We want a robot set for shops that build up and repair metal parts with laser and wire: a six-axis arm with a deposition head, beside a positioner that tilts and turns the work. They run it themselves and pay for every repair, so worn drives should come out without stripping the machine, and the head must come off and go back without being aimed again. Plan on 300 sets a year. Parts and assembly should stay near €45,000, without the cabinets.

The arm needs 1.65 m of reach to the wrist centre and 20 kg at the flange, head included. Speeds are 175°/s on the first three axes, then 360, 360 and 500. It should swing half a circle either way and weigh under 320 kg without its head, for the hoists people have. The flange is ISO 9409-1-40-4-M6, the floor takes M16 anchors. The head lays 1 mm wire equally well in every direction with at least 1 kW of laser light, switches between two alloys by itself, and places the bead within 0.3 mm. The positioner carries 250 kg at 70°/s, tilts at least 90° either way and turns without end. Its table sits 550 to 750 mm high and takes our steel blanks, 235 × 280 × 85 mm, with four M12 screws on 208 × 252.

Drives and lasers sit in cabinets that we buy; you get 400 V, 24 V and air at 6 bar. Expect metal dust. If power fails, nothing may drop and the arm must still know where it stands. After a stop, someone must be able to free a trapped person joint by joint, and one stuck contact must not release a joint. We have machining, gear cutting, grinding, sheet metal, welding and assembly in house, and the usual foundries, forges, moulders, extruders, coaters and electronics firms nearby.

The designer's answer:

**What the brief asks of the joints**

Static torque is worst with the arm stretched out level, on axis 4 with the wrist bent sideways; speed sets the ratios. The asked torques of axes 2 to 6 are estimates, to be tested.

| Axis | Ratio | Motor rpm at full speed | Asks, Nm | Gives, rated / peak |
|---|---|---|---|---|
| 1 | 128.6 | 3,750 | acceleration | 980 / 2,450 |
| 2 | 145 | 4,230 | 1,220 | 1,225 / 3,060 |
| 3 | 146 | 4,265 | 450 | 465 / 1,225 |
| 4 | 64 | 3,840 | 36 from the load | 70 / 200 |
| 5 | 73 | 4,385 | 41 | 44 / 96 |
| 6 | 45.7 | 3,805 | 17 | 21 / 44 |
| Tilt | 128.6 | 1,500 | see 5 | 980 / 2,450 |
| Turn | 145 | 1,690 | 454 | 460 / 1,390 |

The large motors reach 4,500 rpm, the others 5,000.

**1. Reach, and where the weight goes**

Axis 2 stands 150 mm out and 445 up. A lower arm of 700 and a forearm of 795, offset by 115, give 150 + 700 + √(795² + 115²) = 1,653 mm.

The wrist motors could sit at the wrist, which saves the long shafts. Three of 1.9 kg, moved out by 0.74 m, would add 41 Nm to axis 3: 491 against 465. So they sit in the elbow and drive through nested shafts.

Axis 3 has 15 Nm to spare, or 1.9 kg at the wrist. The castings from the elbow outward are therefore aluminium A356. Base, turning frame and lower arm are ductile iron, which is stiff and cheap.

**2. Three main axes from bought reducers**

- Axis 1 must let the harness through. A hollow cycloidal reducer with the motor 90 mm beside it does that; an outside loop would have to wind half a circle either way. 310 mm of loose trunk twists 180°, or 580° per metre.
- Axis 2 has its motor in line with a solid reducer, and the harness passes outside.
- Axis 3 is hollow again.

At axis 2's peak the bearing of axis 1 sees 3,060 + 137 kg × 9.81 × 0.15 = 3,260 Nm, and the push of the accelerating arm on top; the controller must keep the sum within the bearing's 3,920. The front anchor stands 315 mm from the line of the rear two, so it pulls 12.4 kN at that limit.

A pin that swings 19° either way in the base lets axis 1 pass its full ±180° before it stops. Rubber on the lower arm and two buffers on the elbow stop axes 2 and 3. An axis 3 run at full speed puts about 30 kN on a buffer (estimate), so two 12 mm dowels take the shear of its 7075 block.

**3. A wrist with little slack**

Axis 4 ends in a spur pair of 17:68. Its 0.2 mm of backlash on a 68 mm radius would move the focus, 220 mm off the axis, by 0.65 mm. That breaks the 0.3 mm, so a scissor wheel takes it up: six springs of 160 N at 50 mm give 48 Nm, more than the 36 asked.

Axes 5 and 6 end in strain-wave sets, 80:1 and 50:1. We buy them as components and build them into our own housings, for cost. Each is driven through a cheek of the fork. Two gears spanning the 79.5 mm would run at 20 m/s; two of 18 teeth with an idler run at π × 0.027 × 80 = 6.8 m/s.

Behind its bell, the forearm narrows to a tube of 75 × 7. The payload, taken 98 mm beyond the flange, bends it with 196 N × 0.44 m = 86 Nm, or 3.7 MPa. Stiffness and casting set the wall, not strength. The spindle's two angular-contact bearings stand 78 mm apart, centre to centre.

**4. Wire in the middle, light around it**

Wire fed from the side is simpler, but lays differently in each direction. So the wire comes down the centre, and six 200 W beams meet it at 25°. Two feeders lead into one merger, and one wire draws back while the other runs.

The head leaves its adapter by four M6 screws. A dowel in a hole and one in a slot bring it back: 0.04 mm of play over 130 mm moves the focus by 0.05 mm.

At 15.5 kg (estimate), 36 Nm allows its centre of mass 237 mm from axis 5, or 152 mm before the flange. The spine stands well behind the cone's 172 mm; weighing must confirm the balance.

**5. A table below its tilt axis**

The table lies 140 mm below the axis, so work with its centre 140 mm up balances. On the axis, the table would ask 250 × 9.81 × 0.14 = 343 Nm more for such work at 90°.

A second bearing in front would block access. One is enough: centred above the table's front rim, the load takes 2,453 N × 0.68 m = 1,670 Nm of its 3,920, which leaves room for the cradle's weight.

The blanks' screws lie 163 mm from the centre; a table of 370 leaves 22 mm outside them. Nothing passes through the turning axis, so it has no end. Its 454 Nm is for a load centred above the table's rim, with the cradle at 90°.

Tilt repeats the drive of axis 1, and turn the reducer of axis 2. That saves cost and spares.

**6. Wires, hoses and a trapped hand**

- Every axis motor has a resolver and a spring-applied brake. A lithium cell keeps the arm's turn count.
- Each of the arm's six brakes has its own release button, in series with an enabling button. The cabinet watches the point between the contacts.
- With buttons on the arm alone, a person caught by the cradle or table would stay caught. So a box on the pedestal, behind the stand and clear of the cradle's swing, has an enabling button and one each for tilt and turn, watched in the same way. Its own cable runs to the cabinet.
- Three 36 mm conduits bring fibres, wire, gas and water over a 160 mm saddle in a swinging ball at the elbow.
- The positioner's sockets sit on the stand's plate, so its motor hood draws off without a wire.
- Air for fixtures passes through the hollow tilt axis.

**Making, at 300 a year**

- **Sand castings**, iron and A356: mostly 1.6° of draft, 3 mm of stock on most machined faces. Patterns pay at this volume, dies for such large pieces don't.
- **Gears**, 16MnCr5: hobbed and case-hardened, flanks not ground, for cost.
- **Spindle, tilt hub, tool flange**, 42CrMo4: turned, then ground where bearings and seals run.
- **Sheet covers and brackets**: laser-cut, some bent, no tooling. The pedestal is welded from 20 and 30 mm plate.
- **Head**: mostly aluminium, turned, milled, sawn or laser-cut; copper nozzle.
- **Ball halves, oval caps, head cap**: moulded, with 0.6 to 1° of draft. One mould makes both ball halves.
- **Larger gaskets**: cut on steel-rule dies.
- **Bought**: motors, reducers, strain-wave sets, gearhead, mitre gears, bearings, seals, optics, feeders, sockets, the positioner's release box.

**Assembly and service**

1. Fit reducer 1 to the frame, then the base and stop pin.
2. Add motor 1, drive 2, the lower arm, and the elbow housing with drive 3 already in it.
3. Build the wrist on a bench, slide the forearm over its shafts, preload the spindle, and add the wrist motors on their plate.
4. Bolt on this upper arm, draw in the harness, fill with oil and close the covers.
5. Lift the arm by the elbow's M16 eye and anchor it.
6. Aim the head on a bench and fit it.
7. Close the ball round the conduits.
8. Build the positioner from the pedestal up, set the axes to their marks and calibrate.

A large motor comes off with four screws, and on axis 1 and tilt it brings its pinion along. Any motor also takes its brake with it, and the link it held could fall. Before I release the design, each joint that bears weight needs a lock, still to be designed, that is bolted on before its motor is loosened. It must hold wherever the motor fails, on axis 2 against 1,220 Nm.

**Check against the brief**

- Reach: met, 1,653 mm against 1,650. Flange, four M6 on a 40 mm circle with a 50 mm pilot, and anchors, 18.5 mm holes for M16: met.
- 20 kg: to be tested. Axis 2 has 5 Nm to spare, axis 3 has 15 and axis 5 has 3, with the load's centre at most 98 mm beyond the flange; this is the tightest point.
- Speeds: the ratios allow them; acceleration to be tested. At 175°/s the stretched arm asks 1,220 Nm × 3.05 rad/s = 3.7 kW of axis 2's 3.5 kW motor, and 450 Nm × 3.05 rad/s = 1.4 kW of axis 3's 1.3 kW motor, so their overload has to be checked against the motors' curves.
- Half a circle either way: the joint gives ±180°; the conduits' slack is to be tested.
- Arm under 320 kg: about 272 by estimate, to be weighed.
- Laser: met, 6 × 200 = 1,200 W against 1,000. An equal bead in every direction and the change of alloy: to be tested.
- 0.3 mm: to be tested. The gearhead's own play, divided by four, remains, and so does that of the gears ahead of the other reducers. At 0.2 mm a mesh, axis 1's pair moves the wrist centre by 0.2 / 70 / 36.75 × 1,650 = 0.13 mm at full reach, and the two meshes in axis 5's cheek move the focus by 0.4 / 13.5 / 80 × 338 = 0.13 mm. The play of all axes must be summed before release; if it passes the limit, these pairs need closer teeth or springs too.
- Head back without aiming: 0.05 mm by calculation, to be tested.
- 250 kg: to be tested. Tilt allows 0.40 m between load centre and axis, less what the cradle's weight takes, which is still to be worked out.
- Tilt of 90° either way, endless turning, table at 650 mm (550 to 750 asked), blanks on four M12 at 208 × 252: met. The joint goes on to ±180°, where the twist of its cables is to be tested.
- Worn drives: missed until the joints have their locks, since a link could fall. A motor comes out alone, a reducer by parting its joint; to be tested.
- Dust, brake holding and position memory: to be tested. Axis 2's brake must hold 1,220 / 145 = 8.4 Nm; no motor's specification states its brake's torque yet.
- Release by hand, also with one contact stuck: missed. Every brake has its button, to be tested, but before I release the design, both machines need a sling or prop that takes the weight before a brake is opened, or the arm, cradle or table could swing onto the trapped person. Where it takes hold in every pose has to be worked out. The model still lacks the sling or prop, and the joint locks for motor changes.
- €45,000: not costed; suppliers' prices must settle it before release. Repeated drives, component sets, iron castings and unground gears serve it.

Known trade-offs: unground gears may be louder. With the head on, the controller must narrow axes 4 to 6. Some axis 4 wheels will need a dowel hole lapped at assembly.

design.py (build123d, millimetres) builds the pieces and their assembly, and ends with product, the parts list, where each made piece names the folder of its shop programs. Its other words: bodies: what moves as one, the first standing still; joins: how the copies of a body hold; joints: a tree, each at 0 in the pose drawn; stops: copies that meet at the end of a range; couples: gears, screws, belts and cables; followers: pushed along until they touch; cables: drawn only; order: each copy with the way it comes from, and how far; show: about six seconds of the product at work; stands: false if it is held, hung or bolted down; mounted: what a wall, door or bench holds; pushed: stays until it is moved on; yearly: how many are made in a year; spec: the ratings, loads, sizes and flows of such a product; drives: what moves each axis; tools: tool points with their payload; harnesses: wires and cables with their ends, holds and runs, cut to length; tolerances: datums, sizes and fits that matter, by piece. Part 1 of 7:

FILE: design.py
"""Six-axis industrial arm (20 kg, 1.65 m) with a wire-laser deposition head and a tilt-and-turn positioner."""

import math
from bisect import bisect
from functools import cache
from itertools import accumulate
from typing import NamedTuple

from build123d import *


HERE, FLIP = Location(), Rot(180, 0, 0)
SIDE = Plane.XZ.location  # for outlines in x and z; its own z runs along -y


def to_x(x=0, y=0, z=0):
    """A frame whose z runs along +x; its x and y are the link's y and z."""
    return Plane((x, y, z), x_dir=(0, 1, 0), z_dir=(1, 0, 0)).location


def to_y(x=0, y=0, z=0):
    """A frame whose z runs along +y; its x is the link's x."""
    return Plane((x, y, z), x_dir=(1, 0, 0), z_dir=(0, 1, 0)).location


def polar(radius, angle):
    return radius * math.cos(math.radians(angle)), radius * math.sin(math.radians(angle))


def ring(pcd, count, first=0):
    return tuple(polar(pcd / 2, first + k * 360 / count) for k in range(count))


def grid(xs, ys):
    return tuple((x, y) for x in xs for y in ys)


def oblong(width, height, r, x=0, y=0):
    """The corner circles of a rounded rectangle."""
    return tuple((x + i * (width / 2 - r), y + j * (height / 2 - r), r) for i, j in ((1, -1), (1, 1), (-1, 1), (-1, -1)))


# Metric screws: pitch, clearance hole, counterbore, head, key.
PITCH = {3: 0.5, 4: 0.7, 5: 0.8, 6: 1, 8: 1.25, 10: 1.5, 12: 1.75, 16: 2}
CLEAR = {3: 3.4, 4: 4.5, 5: 5.5, 6: 6.6, 8: 9, 10: 11, 12: 13.5, 16: 17.5}
SINK = {3: 6.5, 4: 8, 5: 10, 6: 11, 8: 15, 10: 18, 12: 20, 16: 26}
HEAD = {3: 5.5, 4: 7, 5: 8.5, 6: 10, 8: 13, 10: 16, 12: 18, 16: 24}
KEY = {3: 2.5, 4: 3, 5: 4, 6: 5, 8: 6, 10: 8, 12: 10, 16: 14}
SMALL_KEY = {3: 2, 4: 2.5, 5: 3, 6: 4, 8: 5, 10: 6}
CAP, BUTTON, GRUB, PLUG = "ISO4762", "ISO7380", "ISO4026", "DIN 908 screw plug"  # screws of the drives are class 12.9; all but those of covers get threadlocker
PLUG_PITCH, PLUG_RING, PLUG_SPOT = 1, (10.2, 14, 1), 18


class Screws(NamedTuple):
    """A pattern of screws: the heads bear on the seat, the shanks point to its -z and pass the grip before their thread holds."""

    seat: Location
    spots: tuple
    d: int
    length: float
    grip: float
    kind: str = CAP

    def at(self, frame):
        return self._replace(seat=frame * self.seat)

    @property
    def places(self):
        return [self.seat * Pos(x, y) for x, y in self.spots]

    @property
    def pitch(self):
        return PLUG_PITCH if self.kind == PLUG else PITCH[self.d]

    @property
    def thread_end(self):
        return self.length + 2 * self.pitch

    @property
    def drill_end(self):
        return self.length + 5 * self.pitch


def oil_plugs(face, spots=((0, 0),)):
    """Collared M10 x 1 plugs, each tightened on a copper ring on a machined face."""
    return Screws(face * Pos(0, 0, PLUG_RING[2]), spots, 10, 8, PLUG_RING[2], PLUG)


class Motor(NamedTuple):
    """An AC servomotor with brake and resolver. Its face is z = 0 and its shaft points to +z."""

    flange: int
    plate: int
    length: int
    pilot: int
    pcd: int
    screw: int
    shaft: int
    shaft_length: int
    key: int
    grams: int
    name: str

    @property
    def screws(self):
        return Screws(Pos(0, 0, -self.plate) * FLIP, ring(self.pcd, 4, 45), self.screw, {8: 25, 6: 20, 5: 16}[self.screw], self.plate)

    @property
    def cap(self):
        return round(self.length / 6)


class Gear(NamedTuple):
    """A spur gear: teeth from z = 0 to width, the hub above them."""

    module: float
    teeth: int
    width: float
    bore: float
    hub: float = 0
    hub_length: float = 0
    key: int = 0
    screw: int = 0
    backlash: float = 0.1

    @property
    def outside(self):
        return self.module * (self.teeth + 2)

    @property
    def length(self):
        return self.width + self.hub_length

    @property
    def set_screw(self):
        """It stands opposite the keyway, and only keeps the gear from sliding."""
        length = int((self.hub - self.bore) / 2)
        return Screws(to_x(-self.bore / 2 - length, 0, self.width + self.hub_length / 2) * FLIP, ((0, 0),), self.screw, length, 0, GRUB)


class Reducer(NamedTuple):
    """A cycloidal reducer. z = 0 is the seat of the case's flange; the housing and the motor lie above it, the output face below."""

    flange: int
    flange_thick: int
    pilot: int
    pilot_length: int
    output: int
    output_face: int
    recess: int
    case_screws: Screws
    output_screws: Screws
    motor_seat: int


class Hollow(NamedTuple):
    """What a hollow reducer adds: cable sleeve, input hub, centre wheel and a motor beside the axis."""

    sleeve: int
    sleeve_bore: int
    seal: int
    hub: int
    wheel_seat: int
    wheel: Gear
    wheel_screws: Screws
    pinion: Gear
    chamber: int
    motor: Motor

    @property
    def offset(self):
        return self.wheel.module * (self.wheel.teeth + self.pinion.teeth) / 2


# ---- Axes and pose ----
SHOULDER_X, SHOULDER_Z, LOWER_ARM, ELBOW_OFFSET, FOREARM, FLANGE_X = 150, 445, 700, 115, 795, 85
A1, A2, A3, A4, A5, A6 = POSE = -52, -32, 20, 81, 53, -75
RANGES = [(-180, 180), (-95, 155), (-180, 75), (-400, 400), (-120, 120), (-400, 400)]
BASE = Rot(0, 0, 180)
FRAME = BASE * Rot(0, 0, A1)
LOWER = FRAME * Pos(SHOULDER_X, 0, SHOULDER_Z) * Rot(0, A2, 0)
ELBOW = LOWER * Pos(0, 0, LOWER_ARM) * Rot(0, A3, 0)
FORE = ELBOW * Pos(0, 0, ELBOW_OFFSET) * Rot(A4, 0, 0)
WRIST = FORE * Pos(FOREARM, 0, 0) * Rot(0, A5, 0)
TOOL = WRIST * Pos(FLANGE_X, 0, 0) * Rot(A6, 0, 0)
STATION = Pos(-1000, 0, 0)

# ---- Allowances ----
STOCK, MOST_STOCK, DRAFT, LEAD_IN, PLAY = 3, 5.5, math.tan(math.radians(1.6)), 0.8, 0.1
PILOT_DEPTH, SEAL_WIDTH, GASKET, SHEET, SOCKET_PLATE = 4, 7, 1, 3, 4
KEY_LENGTH, KEY_DEPTH, MARK, MARK_DEPTH = 8, 1.8, 3, 1
MOULD_DRAFT, RIB_DRAFT, MOULD_WALL, INSERT_HOLE, INSERT_LENGTH = math.tan(math.radians(1)), math.tan(math.radians(0.6)), 3, 5, 6
SCREW_TUBE, SCREW_POCKET = 12.4, 8.2  # at the parting of two moulded halves; the tube's floor is as thick as an insert is long

LARGE_MOTOR = Motor(130, 12, 245, 110, 145, 8, 22, 55, 6, 12000, "AC servomotor 130, 400 V 3.5 kW 11 Nm 9 A at 3000 rpm, top speed 4500, with 24 V brake and resolver")
MEDIUM_MOTOR = Motor(80, 10, 165, 70, 90, 6, 16, 40, 5, 4400, "AC servomotor 80, 400 V 1.3 kW 4 Nm 3.6 A at 3000 rpm, top speed 5000, with 24 V brake and resolver")
SMALL_MOTOR = Motor(60, 8, 150, 50, 70, 5, 14, 30, 5, 1900, "AC servomotor 60, 400 V 0.4 kW 1.3 Nm 1.2 A at 3000 rpm, top speed 5000, with 24 V brake and resolver")
MOTOR_CORNER, MOTOR_FLUTE = 20, 17  # the large motor's screws lie in flutes along its corners, and their key passes through notches in its cover

LARGE = Reducer(250, 25, 210, 15, 180, -58, 254, Screws(Pos(0, 0, -25) * FLIP, ring(232, 12, 15), 10, 40, 25),
                Screws(Pos(0, 0, -83) * FLIP, ring(146, 9, 20), 12, 45, 25), 81)
LARGE_HOLLOW = Hollow(45, 38, 58, 100, 28, Gear(2, 70, 18, 60), Screws(Pos(0, 0, 39), ring(82, 6), 6, 20, 11),
                      Gear(2, 20, 20, 22, 34, 20, 6, 6), 152, LARGE_MOTOR)
SMALL = Reducer(194, 16, 160, 12, 138, -40, 197, Screws(Pos(0, 0, -16) * FLIP, ring(178, 12, 15), 8, 30, 16),
                Screws(Pos(0, 0, -60) * FLIP, ring(108, 6), 10, 35, 20), 61)
SMALL_HOLLOW = Hollow(32, 26, 42, 72, 22, Gear(1.5, 68, 12, 44), Screws(Pos(0, 0, 29), ring(58, 6), 5, 12, 7),
                      Gear(1.5, 20, 14, 16, 26, 14, 5, 5), 112, MEDIUM_MOTOR)
SOLID = Reducer(221, 22, 186, 20, 160, -58, 226, Screws(Pos(0, 0, -22) * FLIP, ring(204, 12, 15), 10, 40, 22),
                Screws(Pos(0, 0, -78) * FLIP, ring(120, 9, 10), 12, 40, 20), 59)
SOLID_INPUT, SOLID_SHAFT_HOLE = 40, 50
LARGE_RATIO, SMALL_RATIO, SOLID_RATIO, GEARHEAD_RATIO, WAVE_5_RATIO, WAVE_6_RATIO = 36.75, 43, 145, 16, 80, 50
SLEEVE_COLLAR, SLEEVE_COLLAR_THICK = 16, 3
CORD, GROOVE_WIDTH, GROOVE_DEPTH = 1.5, 2.1, 1.15  # O-rings in face grooves: squeezed 23%, the groove filled to 73%
LARGE_PLUGS = oil_plugs(Pos(0, 0, LARGE.motor_seat), ((-45, -45), (10, 66)))
SMALL_PLUGS = oil_plugs(Pos(0, 0, SMALL.motor_seat), grid((-5,), (-44, 44)))
SOLID_PLUGS, PLUG_SINK = oil_plugs(Pos(0, 0, 30), grid((-76, 76), (0,))), 2
DRAIN_ANGLE, DRAIN_RADIUS, DRAIN, DRAIN_RING = 96, 73, 6, 8  # the large reducer drains through its output, between two screws

# ---- Base ----
FRAME_BOTTOM, BASE_TOP, BASE_RING, BASE_WALL = 163, 109, 180, 15
DRIVE_1 = Pos(0, 0, FRAME_BOTTOM) * Rot(0, 0, 180)
SKIRT = ((0, 0, BASE_RING), (34, 0, 168), (120, 0, 90), (34, 0, 168))  # egg-shaped, with its point at the front foot
SKIRT_SHOULDER, SKIRT_TOP, SKIRT_LEAN, GUSSET_TOP, GUSSET_GAP, GUSSET_SLOPE = 80, 106, 27, 102, 30, 0.68
FEET, FOOT_HEIGHT, FOOT_RADIUS, ANCHOR_HOLE, ANCHOR_SPOT = ((236, 0), (-79, 191), (-79, -191)), 30, 23, 18.5, 32
ANCHOR_LENGTH, FOOT_FRAMES = 100, [Pos(x, y) * Rot(0, 0, math.degrees(math.atan2(y, x))) for x, y in FEET]
FOOT_DOWELS = [tuple((foot * Pos(-22, 0)).position)[:2] for foot in FOOT_FRAMES]
BASE_DRAIN = oil_plugs(Rot(0, 0, DRAIN_ANGLE) * to_x(155, 0, 92))
BOX_REAR, BOX_FRONT, BOX_HALF, BOX_TOP = -290, -142, 125, 156
# The frame's lug pushes the stop pin of axis 1 over against either end of its slot, which it reaches at 182 degrees
HORN_SIDE, HORN, STOP_X, STOP_Z, STOP_SWING = Rot(0, 0, -90), (50, 100), 181, 90, 19
STOP_PIN, STOP_PIN_ENDS, STOP_PIN_HOLE, STOP_PIVOT, STOP_SLOT, STOP_SLOT_FLOOR = 20, (-10, 92), 8.2, (8, 40), 21, 76
STOP_REACH = (BOX_TOP - STOP_Z) * math.tan(math.radians(STOP_SWING)) + STOP_PIN / 2 / math.cos(math.radians(STOP_SWING))
STOP_AXIS, STOP_LUG, STOP_LUG_ENDS = HORN_SIDE * to_x(STOP_X, 0, STOP_Z), oblong(25, 36, 4, 0, -186), (130, 194)
LID_CENTRE, LID_SIZE, LID_OPENING = -221, (126, 232), (98, 196)
LID_SCREWS = Screws(Pos(LID_CENTRE, 0, BOX_TOP + GASKET + SHEET), grid((-56, 56), (-107, 0, 107)), 5, 12, GASKET + SHEET, BUTTON)
PANEL = to_x(BOX_REAR, 0, 78) * Rot(0, 180, 0)
PANEL_SIZE, PANEL_OPENING = (232, 140), (196, 108)
PANEL_SCREWS = Screws(Pos(0, 0, GASKET + SOCKET_PLATE), grid((-107, 0, 107), (-62, 62)), 5, 12, GASKET + SOCKET_PLATE, BUTTON)
SUMP_OPENING, SUMP_PLATE, SUMP_DEPTH, SUMP_FLOOR = 176, 210, 7, 17
SUMP_SCREWS = Screws(Pos(0, 0, SUMP_DEPTH - SHEET) * FLIP, ring(194, 6, 30), 5, 10, SHEET, BUTTON)
EARTH_WASHER, EARTH_RING = (5.3, 10, 0.6), 1  # a serrated washer bites through the paint under the ring terminal
EARTH_SCREW = Screws(Pos(0, 0, EARTH_WASHER[2] + EARTH_RING), ((0, 0),), 5, 10, EARTH_WASHER[2] + EARTH_RING, BUTTON)
BASE_EARTH, PANEL_EARTH = to_x(LID_CENTRE + LID_OPENING[0] / 2 + 8, 0, 108) * FLIP, Pos(80, 34, GASKET + SOCKET_PLATE)
BRIDGE_X, BRIDGE_TOP = -138, 37
BOARD_THICK, MEASURING_BOARD, BRAKE_BOARD, STANDOFF, STANDOFF_HOLE = 1.6, (76, 160), (56, 150), 8, 4.2
MEASURING_AT, BRAKE_AT = Pos(LID_CENTRE, 0, 20), Pos(LID_CENTRE, 0, BOX_TOP + GASKET + SHEET - STANDOFF - BOARD_THICK)
MEASURING_SCREWS = Screws(Pos(0, 0, BOARD_THICK), grid((-32, 32), (-72, 72)), 3, 8, BOARD_THICK, BUTTON)
BRAKE_SCREWS = Screws(Rot(0, 180, 0), grid((-22, 22), (-68, 10, 68)), 3, 8, BOARD_THICK, BUTTON)
CELL_HOLDER, CELL_PEG = (-26, 58), 2.64  # first pin of a Keystone 2460 holder, and the holes of its two pegs
CELL_PEGS = tuple((CELL_HOLDER[0] + x, CELL_HOLDER[1] + y) for x, y in ((2.75, 6), (49.23, -6)))
# A button for each brake, and one that must be held with it. They lie under a membrane, 7 below the face of a guard
BUTTON_X, BUTTON_HOLE, BUTTON_GUARD, BUTTON_GUARD_THICK = -6, 15, (38, 150), 6
BUTTONS, SWITCH_SLOT, SWITCH_SHIFT = grid((BUTTON_X,), range(-60, 61, 20)), (20, 9, 1.5), 2
BUTTON_GUARD_SCREWS = Screws(Pos(0, 0, SHEET + GASKET + BUTTON_GUARD_THICK), grid((BUTTON_X - 13, BUTTON_X + 13), (-50, -10, 50)), 4, 10, GASKET + BUTTON_GUARD_THICK, BUTTON)

# ---- Turning frame ----
RIM, RIM_TOP, DECK_TOP, BARREL, BARREL_END = 152, 222, 240, 128, -30
DRIVE_2 = to_y(SHOULDER_X, 16, SHOULDER_Z)
COLUMN = ((SHOULDER_X - 4, 425, 112), (68, 226, 26), (112, 222, 26), (196, 290, 24))
BARREL_PAD, BARREL_RIB = ((40, -430, 14), (40, -526, 14), (100, -530, 20)), oblong(16, 104, 7, 52, -478)
BARREL_EYE = Screws(to_x(26, 26, 520) * FLIP, ((0, 0),), 8, 14, 0)  # for an eye that lifts the bare frame while the arm is built; the whole arm hangs on the elbow's
FRAME_PLUGS, RIM_PLUG, RIM_WAY = oil_plugs(to_y(SHOULDER_X, 75, SHOULDER_Z), ((0, -80), (0, 80))), oil_plugs(to_y(45, 140, 200)), 86

# ---- Lower arm: rows of (along, from, to, outer side, inner side, fullness, parting) ----
ARM_INNER, ARM_OUTER, ARM_PARTING, ARM_WALL, ARM_HUB_FACE = -118, -218, -172, 8, -38
ARM_ROWS = [(z, -back, front, ARM_OUTER + 3, ARM_INNER - 2, (4.5, 4), ARM_PARTING) for z, back, front in (
    (-112, 112, 112), (30, 112, 112), (160, 103, 104), (330, 96, 90), (500, 93, 80), (640, 96, 92), (796, 96, 96))]
ARM_PLANE = Plane((0, 0, 0), x_dir=(0, 0, 1), z_dir=(0, 1, 0))
ARM_ENDS = dict(start=(112, "z"), end=(96, "z"))
ARM_HUB, HUB_OPENING, HUB_COVER, HUB_CABLE_HOLE = 108, 144, 174, 40
HUB_SCREWS = Screws(Pos(0, 0, SHEET), ring(160, 6, 30), 5, 12, SHEET, BUTTON)
HUB_FACES = [to_y(0, ARM_OUTER, z) * FLIP for z in (0, LOWER_ARM)]
OVALS, OVAL = [to_y(8, ARM_INNER, z) for z in (312, 484)], (50, 66, 20)
# The damper's ring meets the frame's column 2 degrees beyond each end of travel
DAMPER_RADIUS, DAMPER_PIN, DAMPER_FIT, DAMPER_DEPTH, DAMPER_HEAD = 150, 22, 0.03, 40, (32, 3)
DAMPER_AT, DAMPER = to_y(0, ARM_HUB_FACE, 0) * Rot(0, 0, -111.4) * Pos(DAMPER_RADIUS, 0), (DAMPER_PIN, 36, 20)

# ---- Elbow: facets as (a point, the outward normal) ----
DRIVE_3 = to_y(0, -82, 0)
ELBOW_RIGHT, ELBOW_PARTING, ELBOW_FRONT, ELBOW_WALL, COVER_WALL, FRONT_WALL = -112, -90, 150, 8, 5, 22
SEAM = Pos(0, 35, 0) * Rot(0, 0, 40) * to_y()
ELBOW_UPPER = [((102, 120, 272), (0.025, 0.06, 1)), ((102, 120, 274), (-0.02, 0.19, 1)), ((0, 145, 200), (0, 1, 0)),
               ((0, 145, 243), (0.06, 0.72, 0.7)), ((-60, 120, 265), (-0.9, 0.13, 0.42)), ((-103, 120, 168), (-0.99, 0.13, 0.1)),
               ((-38, 145, 248), (-0.7, 0.64, 0.33)), ((-83, 145, 159), (-0.72, 0.69, 0.09)), ((-114, 120, 83), (-0.5, 0.12, -0.86)),
               ((0, 0, 6), (0, 0.04, -1)), ((ELBOW_FRONT + MOST_STOCK, ELBOW_PARTING, 0), (1, 0.02, 0)), ((132, 145, 0), (0.73, 0.68, 0)), ((0, -150, 0), (0, -1, 0))]
ELBOW_LOWER = [((0, 178, 0), (0, 1, 0)), ((63, 178, 85), (-0.18, 0.65, 0.73)), ((0, 0, 134), (0, 0.04, 1)),
               ((-72, 178, 0), (-0.98, 0.16, -0.07)), ((0, ELBOW_PARTING, -110), (0, 0.07, -1)), ((-106, -50, -66), (-0.72, 0.16, -0.68)),
               ((0, 178, -66), (-0.15, 0.62, -0.77)), ((146, ELBOW_PARTING, 0), (1, 0.03, -0.06)), ((64, 178, 0), (0.47, 0.88, -0.04)),
               ((130, 141, 0), (0.72, 0.69, -0.05)), ((0, -135, 0), (0, -1, 0))]
COVER_SEAT, COVER_MIDDLE = 7, (0, -95)
COVER_SCREWS = Screws(SEAM * Pos(0, 0, COVER_SEAT), ((148, -233), (55, -268), (-40, -273), (-107, -239), (-154, -148), (-131, -36),
                                                   (-121, 55), (-62, 95), (130, 86), (159, -66), (154, -145)), 6, 20, COVER_SEAT)
PLATE_THICK, CASE_REAR, CASE_FRONT, NOSE_FRONT = 12, 162, 238, 333
CASE_OUTLINE = ((60, 68, 52), (54, 204, 57), (-54, 204, 57), (-60, 68, 52))
CASE_CHAMBER, CASE_FLOOR = ((0, ELBOW_OFFSET, 76), (40, 194, 30), (-40, 194, 30), (-53, 130, 30)), 216
CASE_SCREWS = Screws(to_x(CASE_REAR + 22), (*grid((-72, 72), (40, 228)), (-99, 125), (99, 125)), 8, 50, 22 + PLATE_THICK)
CASE_DOWELS, DOWEL, DOWEL_LENGTH, CASE_DOWEL_LENGTH, CASE_DOWEL_DEPTH = ((-92, 72), (88, 190)), 6, 24, 30, 12
DOWEL_PLAY, DOWEL_TRAVEL, ELBOW_DOWEL_DEPTH = 0.04, 1, 7
PLATE_SCREWS = Screws(to_x(CASE_REAR - 6) * FLIP, ((-92, -172), (92, -78), (30, -243), (-34, -30)), 5, 16, 6)
CASE_PLUGS = oil_plugs(to_x(CASE_FRONT - PLUG_SINK), ((-22, 203),))
CASE_DRAIN = oil_plugs(Pos(187, 0, 26) * FLIP)  # the key reaches the set screw of the axis 5 wheel through it
# Takes an M16 eye bolt, rated 700 kg. With axis 2 at -15 and axis 3 at 15 degrees it stands over the arm's centre of mass
LIFTING_EYE, LIFTING_SEAT, LIFTING_BOSS = Screws(Pos(100, -58, 280), ((0, 0),), 16, 27, 0), 38, (((0, 0, 17), (28, 0, 10)), 44)
MOTOR_WINDOW = ((70, 88, 12), (70, 142, 12), (28, 232, 12), (-28, 232, 12), (-76, 158, 11), (-76, 100, 11))

# ---- Wrist drive in the elbow ----
# No reducer follows this pair, so its mesh is sprung: six springs of 160 N turn a scissor wheel against the wheel with 48 Nm, more than the wrist's permitted 36.
# They take up the 0.2 of backlash and the teeth's run-out. A pin in a wider hole keeps them wound while the pinion is out
WHEEL_4, SCISSOR, PINION_4 = Gear(2, 68, 11, 28), Gear(2, 68, 7 - PLAY, 65.05), Gear(2, 17, 20, 16, 28, 14, 5, 5)
SPRING_WIRE, SPRING, SPRING_COILS, SPRING_FREE, SPRING_FITTED, SPRING_RADIUS, SPRING_ROOM, SPRING_RELIEF = 2, 10, 6, 24, 21, 50, 10.4, 4
SPRING_SEATS = [Rot(0, 0, 60 * k) * Pos(SPRING_RADIUS, 0) for k in range(6)]
SCISSOR_PIN, SCISSOR_PIN_HOLE, SCISSOR_PIN_LENGTH, SCISSOR_RING = polar(SPRING_RADIUS, 30), 6.6, 16, (55.1, 68, 2)
SCISSOR_LEAD = math.degrees(SCISSOR.backlash / (SCISSOR.module * SCISSOR.teeth / 2))
WHEEL_5, WHEEL_6, WRIST_PINION = Gear(1, 42, 8, 20, 32, 10, 3, 5), Gear(1, 42, 8, 10, 22, 10, 3, 5), Gear(1, 46, 8, 14, 26, 10, 5, 5)
PLANE_6, PLANE_5, PLANE_4 = 164, 174, 193
CENTRES = {4: polar(85, 90), 5: polar(44, 164), 6: polar(44, 0)}
GEARHEAD_LENGTH, GEARHEAD_NOSE, GEARHEAD_NOSE_LENGTH = 62, 42, 26
SPINDLE, SPINDLE_REAR, SPINDLE_COLLAR, SPINDLE_FLANGE, SPINDLE_BORE, WHEEL_4_PCD = 55, 205, 65, 94, 26, 44
MAIN_BEARING, MAIN_SEATS, MAIN_SEAL = (SPINDLE, 90, 18), (214, 292), 314
SPINDLE_FIT, WHEEL_4_SEAT, MAIN_SHIM = 0.02, SPINDLE + 0.04, (SPINDLE + PLAY, SPINDLE_COLLAR, 1)  # the seats are ground, m5 and F6; the shim is peeled to set the bearings' preload
WHEEL_4_SCREWS = Screws(to_x(PLANE_4 + 6) * FLIP, ring(WHEEL_4_PCD, 6, 30), 5, 16, SPINDLE_REAR - PLANE_4 - 6)
WHEEL_4_DOWELS, WHEEL_4_DOWEL_DEPTH = ring(WHEEL_4_PCD, 3), 12  # they carry the torque, the screws the bearings' preload

# ---- Forearm and wrist ----
TUBE_REAR, BELL_REAR, BELL_FRONT, TUBE_PILOT, TUBE_WALL = 344, 598, 650, 50, 7
TUBE_SCREWS = Screws(to_x(TUBE_REAR - 10) * FLIP, ring(78, 8, 22.5), 6, 20, 10)
BELL = tuple((*polar(31 if k % 2 else 30, 45 * k), 59 if k % 2 else 53) for k in range(8))
BELL_SCREWS = Screws(to_x(BELL_FRONT - 25) * FLIP, grid((-52, 52), (-52, 52)), 8, 40, 25)
# The cheek gears turn with the wave generators, at up to 4800 rpm. They are small, with an idler between them, so that their teeth run at under 7 m/s
CHEEK_GEAR, IDLER, IDLER_LIP = Gear(1.5, 18, 6, 10, 18, 4, 3), Gear(1.5, 35, 7, 22), 19
ROOT_X = FOREARM - CHEEK_GEAR.module * (CHEEK_GEAR.teeth + IDLER.teeth)
IDLER_X = (ROOT_X + FOREARM) / 2
FORK_GAP, CHEEK_FACE, CHEEK_FLOOR, CHEEK_POCKET, IDLER_POCKET, CHEEK_COVER = 36, 75, 70, 44, 31, 4
CHEEK_RADIUS, CHEEK_ROOT, CHEEK_OUTSIDE, CHEEK_EDGE, SLOT_EDGE, FORK_DRAFT = 56.5, 60, 81, 10, 7, 0.018
FORK_SLOT = ((0, 745, 8), (17, 740, 10), (35, 724, 16), (60, 699, 30), (72, 687, 33))  # the slot's end and the radius of its corners, at each height from the middle
CROWN_TOP, CROWN_RIM, CROWN_INSET, PLUG_FLOOR, GEAR_ROOM_DEPTH, GEAR_RECESS = 10, 4.5, 16, 6, 4, (16, 6.5)
GEAR_ROOM = ((FOREARM, 0, 17), (IDLER_X, 0, 30), (ROOT_X, 0, 17), (IDLER_X, 0, 30))
CHEEK_DOWELS, CHEEK_DOWEL, CHEEK_DOWEL_DEPTH, IDLER_FIT = ((690, -46), (772, 45)), (4, 10), 6, 0.04
CHEEK = ((FOREARM, 0, 52.5), (BELL_FRONT + 25, 31, 24), (BELL_FRONT + 25, -31, 24))
CHEEK_SCREWS = Screws(Pos(0, 0, CHEEK_FACE + CHEEK_COVER), (*grid((BELL_FRONT + 16, 755), (-43, 43)), *((FOREARM + x, y) for x, y in (polar(47.5, 35), polar(47.5, -35)))),
                      4, 12, CHEEK_COVER, BUTTON)
CHEEK_PLUG, OIL_WAYS, OIL_WAY = oil_plugs(Pos(ROOT_X - 28, 0, CHEEK_FACE + PLUG_FLOOR)), ring(32, 4), 5
REAR_SEAL, FRONT_SEAL, INNER_SEAL, TRUNNION_SEAL, BELL_RING = (20, 30), (20, 35), (10, 14, 3), (65, 80), 52
CARTRIDGE, CARTRIDGE_PILOT, CARTRIDGE_COLLAR, CARTRIDGE_END, ROOT_SEAT, TILT_HALF = 65, 42, 70, 59, 40, 34
CROSS_SHAFT, CROSS_BEARING, CROSS_SEATS, CROSS_TIP, GEAR_FACE = 10, (10, 22, 6), (40, 53), 10, 77
TRUNNION_BEARING, FRONT_BEARING, REAR_BEARING = (CARTRIDGE, 85, 10), (20, 47, 14), (20, 32, 7)
# Axis 5 hangs between two bearings, each of which holds it one way; the shim under the trunnion's collar is peeled until 0.02 to 0.05 of end play is left
TRUNNION_SHIM = (CARTRIDGE + PLAY, CARTRIDGE_COLLAR, 1)
SMALL_MITRE, LARGE_MITRE = dict(teeth=20, face=5.5, hub=18, back=22, screw=4), dict(teeth=30, face=6.5, hub=32, back=36, screw=5)
MITRE_MODULE, HOLLOW_SHAFT, HOLLOW_SHAFT_BORE, BUSH, BUSH_LENGTH, BUSH_FLANGE = 1.25, 20, 12, 14, 12, 1
STEADY, STEADY_SEAT = (CROSS_SHAFT + 0.05, 13, 10), 120  # on a shoulder, as deep as a reamer reaches; it shortens the central shaft's span to 390, which whirls at 8000 rpm
CROSS_SPACER = (CROSS_SHAFT + 0.05, 13, CROSS_SEATS[1] - CROSS_SEATS[0] - CROSS_BEARING[2])  # keeps the gear screw's force off the balls
GEAR_SPACER = (*CROSS_SPACER[:2], GEAR_FACE - CHEEK_GEAR.length - CARTRIDGE_END)
HOLLOW_SHAFT_ENDS = (SMALL_MITRE["back"] + BUSH_FLANGE, ROOT_X - PLANE_6 - WHEEL_6.width - BUSH_FLANGE)
CENTRAL_SHAFT_ENDS = (CROSS_TIP, ROOT_X - PLANE_6 + WHEEL_6.hub_length)
GEAR_SCREW, CHEEK_KEY = Screws(Pos(0, 0, GEAR_FACE + 1), ((0, 0),), 4, 10, 1.5, BUTTON), GEAR_FACE - 6
# Axis 5, flat size 25: circular spline 85 x 7 with twelve M3 on 75, 17 long in all, flexspline boss 40 with bore 20 and nine M4 on 30, 66 clear round the cup
WAVE_5, WAVE_5_SPLINE, WAVE_5_FACE, WAVE_5_BOSS, WAVE_5_BORE, WAVE_5_CUP, WAVE_5_ROOM = 85, (63, 70), 53, 40, 20, 63.2, 66
WAVE_5_SCREWS = Screws(Pos(0, 0, WAVE_5_SPLINE[0] + 4), ring(75, 12, 15), 3, 12, 4)
HUB_BEARING, HUB_SEAT, HUB_SEAL, HUB_SEAL_FLOOR, TILT_HUB_PILOT, TILT_HUB_FOOT, TILT_HUB_COLLAR = (50, 65, 7), 44, (50, 58, 4), 39.5, 48, TILT_HALF - 3, 54
TILT_SCREWS = Screws(Pos(0, 0, WAVE_5_FACE + 3), ring(30, 9, 20), 4, 35, WAVE_5_FACE + 3 - TILT_HUB_FOOT)
GENERATOR_SEATS, GENERATOR_FLOAT, LONG_KEY = (20, 45), 0.2, 16  # the generator's shaft floats between its bearings' shoulders, one in the tilt housing and one in the hub
# Axis 6, size 17: circular spline 60 x 6.5 with pilot 48 and twelve M3 on 54, 20 from it the flexspline's boss 27.2 x 5 with bore 10 and six M5 on 19
WAVE_6, WAVE_6_SPLINE, WAVE_6_FACE, WAVE_6_BOSS, WAVE_6_BORE, WAVE_6_CUP, WAVE_6_PILOT = 60, (32.5, 39), 59, 27.2, 10, 43.2, 48
WAVE_6_SCREWS = Screws(Pos(0, 0, WAVE_6_SPLINE[0]) * FLIP, ring(54, 12, 15), 3, 16, WAVE_6_SPLINE[1] - WAVE_6_SPLINE[0])
TILT_RADIUS, TILT_FRONT, TILT_BORE, TILT_FLOOR, MITRE_WAY, LUG, LUG_HOLLOW = 47.5, 52, 61, 26, 30, 6, 4
INPUT_BEARING, INPUT_SEATS, INPUT_SPACER, INPUT_FLANGE, INPUT_BOSS, GENERATOR_6_FACE = (CROSS_SHAFT, 19, 5), (23, 29), (CROSS_SHAFT + 0.05, 12, 1), (47, 3), 24, 45
INPUT_SCREWS = Screws(Pos(0, 0, TILT_FLOOR + INPUT_FLANGE[1]), ring(39, 4, 45), 4, 8, INPUT_FLANGE[1], BUTTON)
# The cap clamps the crossed roller bearing's outer ring, with NOSE_NIP left under its rim, and the flexspline's screws clamp the inner ring
ROLLER, ROLLER_WASHER, FLANGE_SEAL, FLANGE_THICK = (30, 55, 10), (WAVE_6_BORE + 0.5, 35, 2), (32, 42, 4), 7.5
ROLLER_SEAT = WAVE_6_FACE + ROLLER_WASHER[2]
NOSE, NOSE_PCD, NOSE_CAP, NOSE_NIP = 67, 78, (73, 77), 0.1
NOSE_FLANGE = (NOSE_PCD + 2 * LUG + 1, 8)
NOSE_SCREWS = Screws(Pos(0, 0, TILT_FRONT + NOSE_FLANGE[1]), ring(NOSE_PCD, 4, 45), 5, 20, NOSE_FLANGE[1])
NOSE_CAP_SCREWS = Screws(Pos(0, 0, NOSE_CAP[1]), ring(61, 8, 22.5), 3, 10, NOSE_CAP[1] - NOSE_CAP[0] + NOSE_NIP, BUTTON)
# The tool flange is ISO 9409-1-40-4-M6
ISO_PILOT, ISO_BORE, ISO_PCD, ISO_BORE_DEPTH = 50, 25, 40, 6
FLANGE_SCREWS = Screws(Pos(0, 0, WAVE_6_FACE - 5) * FLIP, ring(19, 6), 5, 16, 5 + ROLLER_WASHER[2])

# ---- Deposition head: x out of the flange, z up ----
ADAPTER_THICK, ADAPTER_BOSS, ADAPTER_HALF, ADAPTER_ENDS = 18, 5, 45, (-93, 88)
ADAPTER_SCREWS = Screws(to_x(ADAPTER_THICK / 2), ring(ISO_PCD, 4, 45), 6, 16, ADAPTER_THICK / 2)
SPINE_DEPTH, SPINE_WIDTH, SPINE_WALL, SPINE_TOP = 50, 120, 4, 360
CARRIER_REAR, CARRIER_THICK, CARRIER_HALF, CARRIER_TOP = ADAPTER_THICK + SPINE_DEPTH, 12, 52, 330
CARRIER_FRONT = CARRIER_REAR + CARRIER_THICK
# The head comes off the adapter as a unit, by four screws that are open from the front, and goes back on two dowels
SPINE_SCREWS = Screws(to_x(CARRIER_FRONT), grid((-34, 34), (-40, 72)), 6, 75, SPINE_DEPTH + CARRIER_THICK)
HEAD_DOWELS, HEAD_DOWEL_LENGTH = ((0, -70), (0, 60)), 16
CARRIER_SCREWS = Screws(to_x(CARRIER_FRONT), grid((-34, 34), (-80, 318)), 6, 16, CARRIER_THICK)
SPINE_SPACER = (7, 12, SPINE_DEPTH - SPINE_WALL)  # takes the screws' force across the hollow spine
NOZZLE_X, FOCUS_Z, CONE_RIM, CONE_HEIGHT, BEAM_ANGLE = 172, -220, 80, 120, 25
CONE = Pos(NOZZLE_X, 0, FOCUS_Z)
CONE_TOP, CONE_BOTTOM, NOZZLE_THREAD, NOZZLE_DEPTH = 144, 29, 44, 12
# Along a beam, from the focus: it is 10 across at the lens and 1 at the wire. Three screws pull each optic's flange against three that push, which aims and locks it
OPTIC_BARREL, OPTIC_BORE, OPTIC_FLOOR, OPTIC_SEAT, OPTIC_FLANGE, OPTIC_GAP, OPTIC_END, OPTIC_PCD = 22, 24, 84, 140.5, (38, 5), 1, 160, 31
GLASS, GLASS_RING, BEAM_HOLE, BEAM_HOLE_END = 2, 18, 12, 42
PULL_SCREWS = Screws(Pos(0, 0, OPTIC_SEAT + OPTIC_GAP + OPTIC_FLANGE[1]), ring(OPTIC_PCD, 3), 3, 12, OPTIC_GAP + OPTIC_FLANGE[1])
PUSH_SCREWS = Screws(PULL_SCREWS.seat, ring(OPTIC_PCD, 3, 60), 3, PULL_SCREWS.grip, 0, GRUB)
BEAMS = [Rot(0, 0, 30 + 60 * k) * Rot(0, BEAM_ANGLE, 0) for k in range(6)]
PORT_RADIUS, PORT_THREAD, PORT_BORE, PORT_THREAD_LENGTH, UNION_TOP = 44, 8, 7, 7, 17
PORT_AIMS = {60: (0, 12, 62), 120: (0, 12, 62), 300: (*polar(10, 300), CONE_BOTTOM + NOZZLE_DEPTH)}  # two water bores meet in a V, the gas bore opens into the nozzle
NECK_HALF, NECK_TOP, GUIDE, GUIDE_BORE = 25, 8, 10, 5
NECK_SCREWS = Screws(Pos(NOZZLE_X, 0, FOCUS_Z + CONE_TOP + 28), ring(38, 4, 45), 5, 40, 28)
BRACKET_HALF, BRACKET_ENDS = 25, (-62, -2)
BRACKET_SCREWS = Screws(to_x(CARRIER_REAR + 7) * FLIP, grid((-16, 16), (14, 50)), 6, 16, CARRIER_THICK - 7)
NECK_BRACKET_SCREWS = Screws(to_x(NOZZLE_X - NECK_HALF - 10) * FLIP, ((0, 16), (0, 48)), 6, 20, 10)
WIRE_Y = 8  # two wires come down side by side, each through its own feeder, and merge above the guide
FEEDERS = [to_x(CARRIER_FRONT, -WIRE_Y, 150), to_x(CARRIER_FRONT, WIRE_Y, 262) * Rot(0, 0, 180)]
FEEDER_HALF, LINER, LINER_SEAT, MERGER, MERGER_ENDS, MERGER_SOCKET, MERGER_WAY, MERGER_THROAT, MERGER_MEET = 28, 4.8, 5, 25, (44, 112), 14, 4, 3, 66
TIE_PLATE, TIE_PLATE_THICK, FIBRE_X, FIBRE_TIES = (69, 185, 100, 338), 2, 170, (112, 219, 326)
TIE_PLATE_SCREWS = Screws(Pos(0, 0, TIE_PLATE_THICK), grid((CARRIER_REAR + CARRIER_THICK / 2,), (130, 250, 320)), 4, 8, TIE_PLATE_THICK, BUTTON)
FEEDER_SCREWS = Screws(Pos(0, 0, 6), grid((-32, 32), (-36, 36)), 5, 16, 6)
SHROUD_BOTTOM, SHROUD_FRONT, SHROUD_PEAK, SHROUD_SLOPE, SHROUD_THICK = 93, 228, 449, 21, 1.5
SHROUD_SCREW_X, SHROUD_SCREW_Z = 43, (120, 230, 340)
CAP_PROFILE = ((208, 468, 20), (130, 458, 40), (58, 464, 25), (58, 418, -18), (96, 378, 14), (216, 420, 14))
CONDUIT, CONDUIT_ROOT, CONDUIT_PITCH, CAP_EDGE, CAP_SKIRT = 36, 33, 38, 12, 19
CAP_HALF_SCREWS = Screws(to_y(0, INSERT_LENGTH, 0), ((84, -468), (146, -439), (108, -420)), 4, 12, INSERT_LENGTH)

HOLDER_Y, HOLDER_THICK, BALL, BALL_POLE, BALL_AT, BALL_AXLE = -232, 8, 114, 111, (18, 186), 20
# It stands on the stop block of axis 3, whose two buffers the lower arm meets 2 degrees beyond each end of travel
# From full speed a buffer takes 130 J in 9 mm, at 30 kN: two dowels bear the shear, and two screws 29 behind the foot's edge the tipping
STOP_FOOT, STOP_FOOT_THICK, STOP_HEAD, STOP_HEAD_Y, STOP_RELIEF, STOP_TOP, STOP_MITRE = (108, 149), 15, (130, 180), -180, 4, 228, 15
BUFFER, BUFFER_Y, STOP_WASHER, HOLDER_WASHER = (50, 30), -153, (13, 20, 2), (10.5, 20, 2)
STOP_BLOCK_END = Pos(sum(STOP_HEAD) / 2, BUFFER_Y, 83) * Rot(0, STOP_MITRE, 0) * FLIP
BUFFER_STUDS = [Screws(face, ((0, 0),), 10, 20, 0) for face in (STOP_BLOCK_END, to_x(STOP_HEAD[0], BUFFER_Y, 180) * FLIP)]
STOP_SCREWS = Screws(to_y(0, ELBOW_RIGHT - STOP_FOOT_THICK - STOP_WASHER[2], 0) * FLIP, grid((120,), (146, 214)), 12, 40, STOP_FOOT_THICK + STOP_WASHER[2])
STOP_DOWELS, STOP_DOWEL, STOP_PAD = [to_y(138, ELBOW_RIGHT, z) for z in (108, 180)], (12, 40), (12, 38)
STOP_DOWEL_POSITION = 0.02
HOLDER_POST = (13, 25, STOP_HEAD_Y - HOLDER_Y)
HOLDER_SCREWS = Screws(to_y(0, HOLDER_Y - HOLDER_THICK - HOLDER_WASHER[2], 0) * FLIP, grid((sum(STOP_HEAD) / 2,), (120, 210)), 10, 80, HOLDER_POST[2] + HOLDER_THICK + HOLDER_WASHER[2])

# ---- Floor duct and the plate on the wall ----
DUCT_ENDS, DUCT_LID_START, DUCT_Y, DUCT_WIDTH, DUCT_HEIGHT, DUCT_THICK, DUCT_LIP = (345, 1210), 480, 10, 200, 45, 1.5, 14
WALL_FOOT, WALL_SHEET = 60, 5
WALL_PLATE, WALL_PLATE_AT, LEAD_THROUGH, LEAD_THROUGH_THICK = (345, 380), to_x(1250, 258, 0), (175, 120), 20
LEAD_THROUGH_Z, LEAD_THROUGH_HOLES = 235, grid((-48, 0, 48), (220,))
LEAD_THROUGH_SCREWS = Screws(Pos(0, LEAD_THROUGH_Z, -LEAD_THROUGH_THICK) * FLIP, grid((-76, 76), (-48, 48)), 5, 25, LEAD_THROUGH_THICK)

# ---- Positioner ----
FLOOR_PLATE, FLOOR_PLATE_ENDS, FLOOR_PLATE_THICK = 298, (247, 1147), 30
FLOOR_ANCHORS = grid((-262, 262), (327, 1050))
WALL_X, WALL_THICK, PEDESTAL_FRONT, PEDESTAL_REAR, PEDESTAL_TOP = 176, 20, 345, 745, 520
TILT_Z, TABLE_Y, TABLE_TOP, TABLE = 790, -135, 650, 370
TILT_DRIVE = to_y(0, PEDESTAL_FRONT + 30, TILT_Z) * Rot(0, 0, 90)
TABLE_DRIVE = Pos(0, TABLE_Y, 571) * FLIP
STAND_HALF, STAND_TOP, STAND_REAR = 152, 976, 456
STAND_SCREWS = Screws(Pos(0, 0, PEDESTAL_TOP - WALL_THICK) * FLIP, grid((-115, 0, 115), (-372, -432)), 16, 45, WALL_THICK)
# The release buttons of tilt and turn, and the one that must be held with them, on the side away from the arm
RELEASE_BOX_AT, RELEASE_BOX_SCREWS = Pos(-160, 640, PEDESTAL_TOP), Screws(Pos(0, 0, 5), grid((-22, 22), (-74, 74)), 5, 12, 5)
BACK_FRONT, BACK_REAR, BACK_HALF, BACK_TOP, BACK_CORNER = 264, 321, 139, 932, 60
BEAM_FRONT, BEAM_HALF, BEAM_BOTTOM, BEAM_TOP, BEAM_WALL = -290, 138, 436, 582, 12
BEAM_SCREWS = Screws(to_y(0, BACK_FRONT + 30, 0), grid((-108, 108), (-460, -510, -560)), 12, 50, 30)
BLOCK, BLOCK_HEIGHT, COLLECTOR_Z, COLLECTOR_END = (235, 280), 85, 127, 363
COLLECTOR, COLLECTOR_MOUTH = ((250, 20, 19.2), (268, 19, 19.6), (292, 14.5, 21), (316, 8.5, 24), (340, 1.2, 29.2)), (62, 54)  # rows of (along, the lobes' offset, their radius)
BLOCK_SCREWS = Screws(Pos(0, 0, BLOCK_HEIGHT), grid((-104, 104), (-126, 126)), 12, 100, BLOCK_HEIGHT)


# ---- Sketches and features ----
def belt(circles, grow=0):
    """The outline that a belt takes round circles (x, y, r) in counter-clockwise order; a negative r is a hollow corner."""
    circles = [(Vector(x, y), r + grow) for x, y, r in circles]
    normals = []
    for (a, ra), (b, rb) in zip(circles, circles[1:] + circles[:1]):
        turn = math.atan2((b - a).Y, (b - a).X) - math.acos((ra - rb) / (b - a).length)
        normals.append(turn)
    unit, edges = lambda turn: Vector(math.cos(turn), math.sin(turn)), []
    for k, (centre, r) in enumerate(circles):
        before, after, (next_centre, next_r) = normals[k - 1], normals[k], circles[(k + 1) % len(circles)]
        sweep_angle = (after - before) % math.tau - (math.tau if r < 0 else 0)
        edges.append(Edge.make_three_point_arc(*(centre + unit(before + f * sweep_angle) * r for f in (0, 0.5, 1))))
        edges.append(Edge.make_line(centre + unit(after) * r, next_centre + unit(after) * next_r))
    return Face(Wire(edges))


def polygon(points):
    return Face(Wire.make_polygon([(x, y, 0) for x, y in points]))


def half_section(points):
    """The section (r, z) of a round piece; a third figure is the radius of the arc that leads to that point."""
    edges = []
    for a, b in zip(points, points[1:] + points[:1]):
        p, q = Vector(a[0], 0, a[1]), Vector(b[0], 0, b[1])
        if len(b) == 2:
            edges.append(Edge.make_line(p, q))
        else:
            rise = b[2] - math.copysign(math.sqrt(b[2] ** 2 - (q - p).length ** 2 / 4), b[2])
            edges.append(Edge.make_three_point_arc(p, (p + q) / 2 + Vector((q - p).Z, 0, -(q - p).X).normalized() * rise, q))
    return Face(Wire(edges))


def stepped(start, outside, inside=(), edge=0.5):
    """The section of a stepped piece from its (diameter, end) outside and inside, with its outer corners chamfered."""
    def chain(rows):
        starts = [start, *(z for _, z in rows)]
        return [point for (d, z1), z0 in zip(rows, starts) for point in ((d / 2, z0), (d / 2, z1))]

    corners, section = [Vector(p) for p in chain(outside) + chain(inside or [(0, outside[-1][1])])[::-1]], []
    for before, p, after in zip(corners[-1:] + corners, corners, corners[1:] + corners[:1]):
        u, v = p - before, after - p
        if edge and p.X > 0 and u.cross(v).Z > 0 and min(u.length, v.length) > 2.2 * edge:
            section += [p - u.normalized() * edge, p + v.normalized() * edge]
        else:
            section.append(p)
    return [(p.X, p.Y) for p in section]


def rod(d, z0, z1, at=HERE):
    return at * Pos(0, 0, min(z0, z1)) * Solid.make_cylinder(d / 2, abs(z1 - z0))

def block(x0, x1, y0, y1, z0, z1, at=HERE):
    return at * Pos(x0, y0, z0) * Solid.make_box(x1 - x0, y1 - y0, z1 - z0)


def lathed(section, at=HERE):
    return at * Solid.revolve(half_section(list(section)), 360, Axis.Z)


def prism(face, z0, z1, at=HERE):
    return at * Pos(0, 0, z0) * Solid.extrude(face, (0, 0, z1 - z0))


def slab(circles, levels, at=HERE):
    """A drafted body: the outline at each (z, growth), joined by straight flanks."""
    return at * Solid.make_loft([Pos(0, 0, z) * belt(circles, grow).outer_wire() for z, grow in levels], ruled=True)


def drafted(circles, z0, z1, at=HERE, edge=0, draft=DRAFT, grow=0):
    """A body that is widest at z0 and has draft towards z1, where its edge is rounded."""
    shape = slab(circles, [(z0, grow), (z1, grow - draft * abs(z1 - z0))])
    return at * (shape.fillet(edge, shape.edges().group_by(Axis.Z)[-1 if z1 > z0 else 0]) if edge else shape)


def shouldered(circles, levels, radii, at=HERE):
    """A body whose flanks are blended, at each level after the first, with these radii."""
    shape = slab(circles, levels)
    for (z, _), radius in zip(levels[1:], radii):
        shape = shape.fillet(radius, [edge for edge in shape.edges().filter_by_position(Axis.Z, z - 0.01, z + 0.01) if edge.bounding_box().size.Z < 0.01])
    return at * shape


def flared(d, z0, z1, at=HERE):
    """A moulded tube or its core pin, which grows from z0 to z1."""
    return lathed([(0, z0), (d / 2, z0), (d / 2 + RIB_DRAFT * abs(z1 - z0), z1), (0, z1)], at)


def parted(circles, z0, z1, at=HERE, edge=0):
    """A body that is widest at z = 0 and has draft both ways."""
    shape = slab(circles, [(z0, DRAFT * z0), (0, 0), (z1, -DRAFT * z1)])
    levels = shape.edges().group_by(Axis.Z)
    return at * (shape.fillet(edge, levels[0] + levels[-1]) if edge else shape)


def beyond(point, normal, reach=2000):
    """All that lies outside a plane."""
    return block(-reach, reach, -reach, reach, 0, reach, Plane(point, z_dir=normal).location)


def faceted(facets, wall=0, edge=0):
    """The convex body inside the facets, or the room that a wall leaves in it."""
    shape = block(-500, 500, -500, 500, -500, 500)
    for point, normal in facets:
        shape = shape.cut(beyond(Vector(point) - Vector(normal).normalized() * wall, normal))
    shape = shape.solid()
    return shape.fillet(edge, shape.edges()) if edge else shape


def each(piece, frames, offset=HERE):
    return [frame * offset * piece for frame in frames]


def cut(*shapes):
    add(list(shapes), mode=Mode.SUBTRACT)


def blend(builder, radius):
    """Rounds the inside corner that the last feature has made."""
    fillet(builder.edges(Select.NEW), radius)


def face_off(*planes):
    """Machined faces, each as (a point, the outward normal)."""
    for point, normal in planes:
        cut(beyond(point, normal))


def seat(d, mouth, floor, at=HERE):
    """A bored seat with a lead-in chamfer at its mouth."""
    way = math.copysign(1, mouth - floor)
    cut(lathed([(0, floor), (d / 2, floor), (d / 2, mouth - way * LEAD_IN), (d / 2 + LEAD_IN, mouth), (d / 2 + LEAD_IN, mouth + way * 0.01), (0, mouth + way * 0.01)], at))


def drill(screws, sink=0):
    """Clearance holes, counterbored as deep as sink."""
    cut(*(rod(CLEAR[screws.d], -screws.grip - 0.01, 0.01, p) for p in screws.places))
    if sink:
        cut(*(rod(SINK[screws.d], 0, sink, p) for p in screws.places))


def tap(screws, through=0):
    """Tapped holes: blind, or through a wall of that thickness."""
    top = 0.01 - screws.grip
    cut(*(rod(screws.d, top, top - through - 0.02 if through else -screws.thread_end, p) for p in screws.places))
    if not through:
        cut(*(rod(screws.d - screws.pitch, top, -screws.drill_end, p) for p in screws.places))


def dowel_slot(dowels, d=DOWEL):
    """The slot for the second of two dowels. It points at the first, which stands in a reamed hole, and takes up the scatter of their distance."""
    first, second = (Vector(p) for p in dowels)
    travel = (second - first).normalized() * DOWEL_TRAVEL
    return belt([(p.X, p.Y, (d + DOWEL_PLAY) / 2) for p in (second - travel, second + travel)])


def dowel_seats(dowels, x0, x1):
    """The hole and the slot that slip over a pair of dowels along x."""
    cut(rod(DOWEL, x0, x1, to_x(0, *dowels[0])), prism(dowel_slot(dowels), x0, x1, to_x()))


def spot_face(plugs, depth):
    cut(*(rod(PLUG_SPOT, -plugs.grip, depth - plugs.grip, p) for p in plugs.places))


def drilled(d, depth, at):
    """A hole from a frame's origin towards its -z; it ends in the drill's point."""
    return lathed([(0, -depth - 0.3 * d), (d / 2, -depth), (d / 2, 1), (0, 1)], at)


def screw_tubes(spots, inside, at=HERE):
    """Tubes that stand from a moulded half's wall down to its parting."""
    add([flared(SCREW_TUBE, 0, BALL, at * Pos(*p)) & inside for p in spots])


def screw_pockets(spots, at=HERE):
    """The insides of those tubes: their floors take a screw's head or an insert."""
    return [flared(SCREW_POCKET, INSERT_LENGTH, BALL, at * Pos(*p)).fuse(rod(INSERT_HOLE, 0, INSERT_LENGTH, at * Pos(*p))) for p in spots]


def mark(name):
    """The witness marks of a piece."""
    cut(*(drilled(MARK, MARK_DEPTH, at) for at in MARKS[name]))


def threads(*patterns, male=False):
    """The threads of a bought part."""
    return [{"male": male, "d": s.d, "pitch": PITCH[s.d], "from": spot(p, 0, 0, -s.grip), "to": spot(p, 0, 0, -s.thread_end)} for s in patterns for p in s.places]


def spot(frame, x=0, y=0, z=0):
    return [round(v, 3) for v in (frame * Pos(x, y, z)).position]


def way(frame, x=0, y=0, z=0):
    return [round(v, 6) for v in (frame * Pos(x, y, z)).position - frame.position]


def involute(module, teeth, radius, backlash):
    """Half the angle that a 20 degree tooth spans at a radius."""
    pitch, pressure = module * teeth / 2, math.radians(20)
    roll = math.acos(min(1, pitch * math.cos(pressure) / radius))
    return math.degrees((math.pi * module / 2 - backlash) / (2 * pitch) + math.tan(pressure) - pressure - math.tan(roll) + roll)


def toothed(gear):
    """The outline of a spur gear, with a tooth on +x."""
    pitch = gear.module * gear.teeth / 2
    root, tip = pitch - 1.25 * gear.module, pitch + gear.module
    low = max(root, pitch * math.cos(math.radians(20)))
    flank = [(r, involute(gear.module, gear.teeth, r, gear.backlash)) for r in (low, (low + tip) / 2, tip)]
    edges, step = [], 360 / gear.teeth
    for k in range(gear.teeth):
        up, down = ([polar(r, k * step + side * a) for r, a in flank] for side in (-1, 1))
        feet = [polar(root, k * step + a) for a in (-flank[0][1], flank[0][1], step - flank[0][1])]
        edges += [Edge.make_three_point_arc(*up), Edge.make_three_point_arc(up[2], polar(tip, k * step), down[2]), Edge.make_three_point_arc(*down[::-1]), Edge.make_line(*feet[1:])]
        if low > root:
            edges += [Edge.make_line(feet[0], up[0]), Edge.make_line(down[0], feet[1])]
    return Face(Wire(edges))


def meshed(driver, driver_teeth, follower, follower_teeth):
    """The follower's frame, turned about its axis until its teeth lie in the driver's gaps."""
    def bearing_of(own, other):
        p = (own.inverse() * other * Pos(0, 0, 1)).position
        return math.degrees(math.atan2(p.Y, p.X))

    sense = -1 if Vector(way(driver, z=1)).dot(Vector(way(follower, z=1))) < -0.5 else 1
    return follower * Rot(0, 0, bearing_of(follower, driver) + (180 + sense * bearing_of(driver, follower) * driver_teeth) / follower_teeth)


def keyed(bore, key=3):
    return Gear(0, 0, 0, bore, key=key)


def keyway_top(gear):
    return gear.bore / 2 + {3: 1.4, 5: 2.3, 6: 2.8}[gear.key]  # DIN 6885; the thin hollow shaft takes the key of the 10 mm shafts
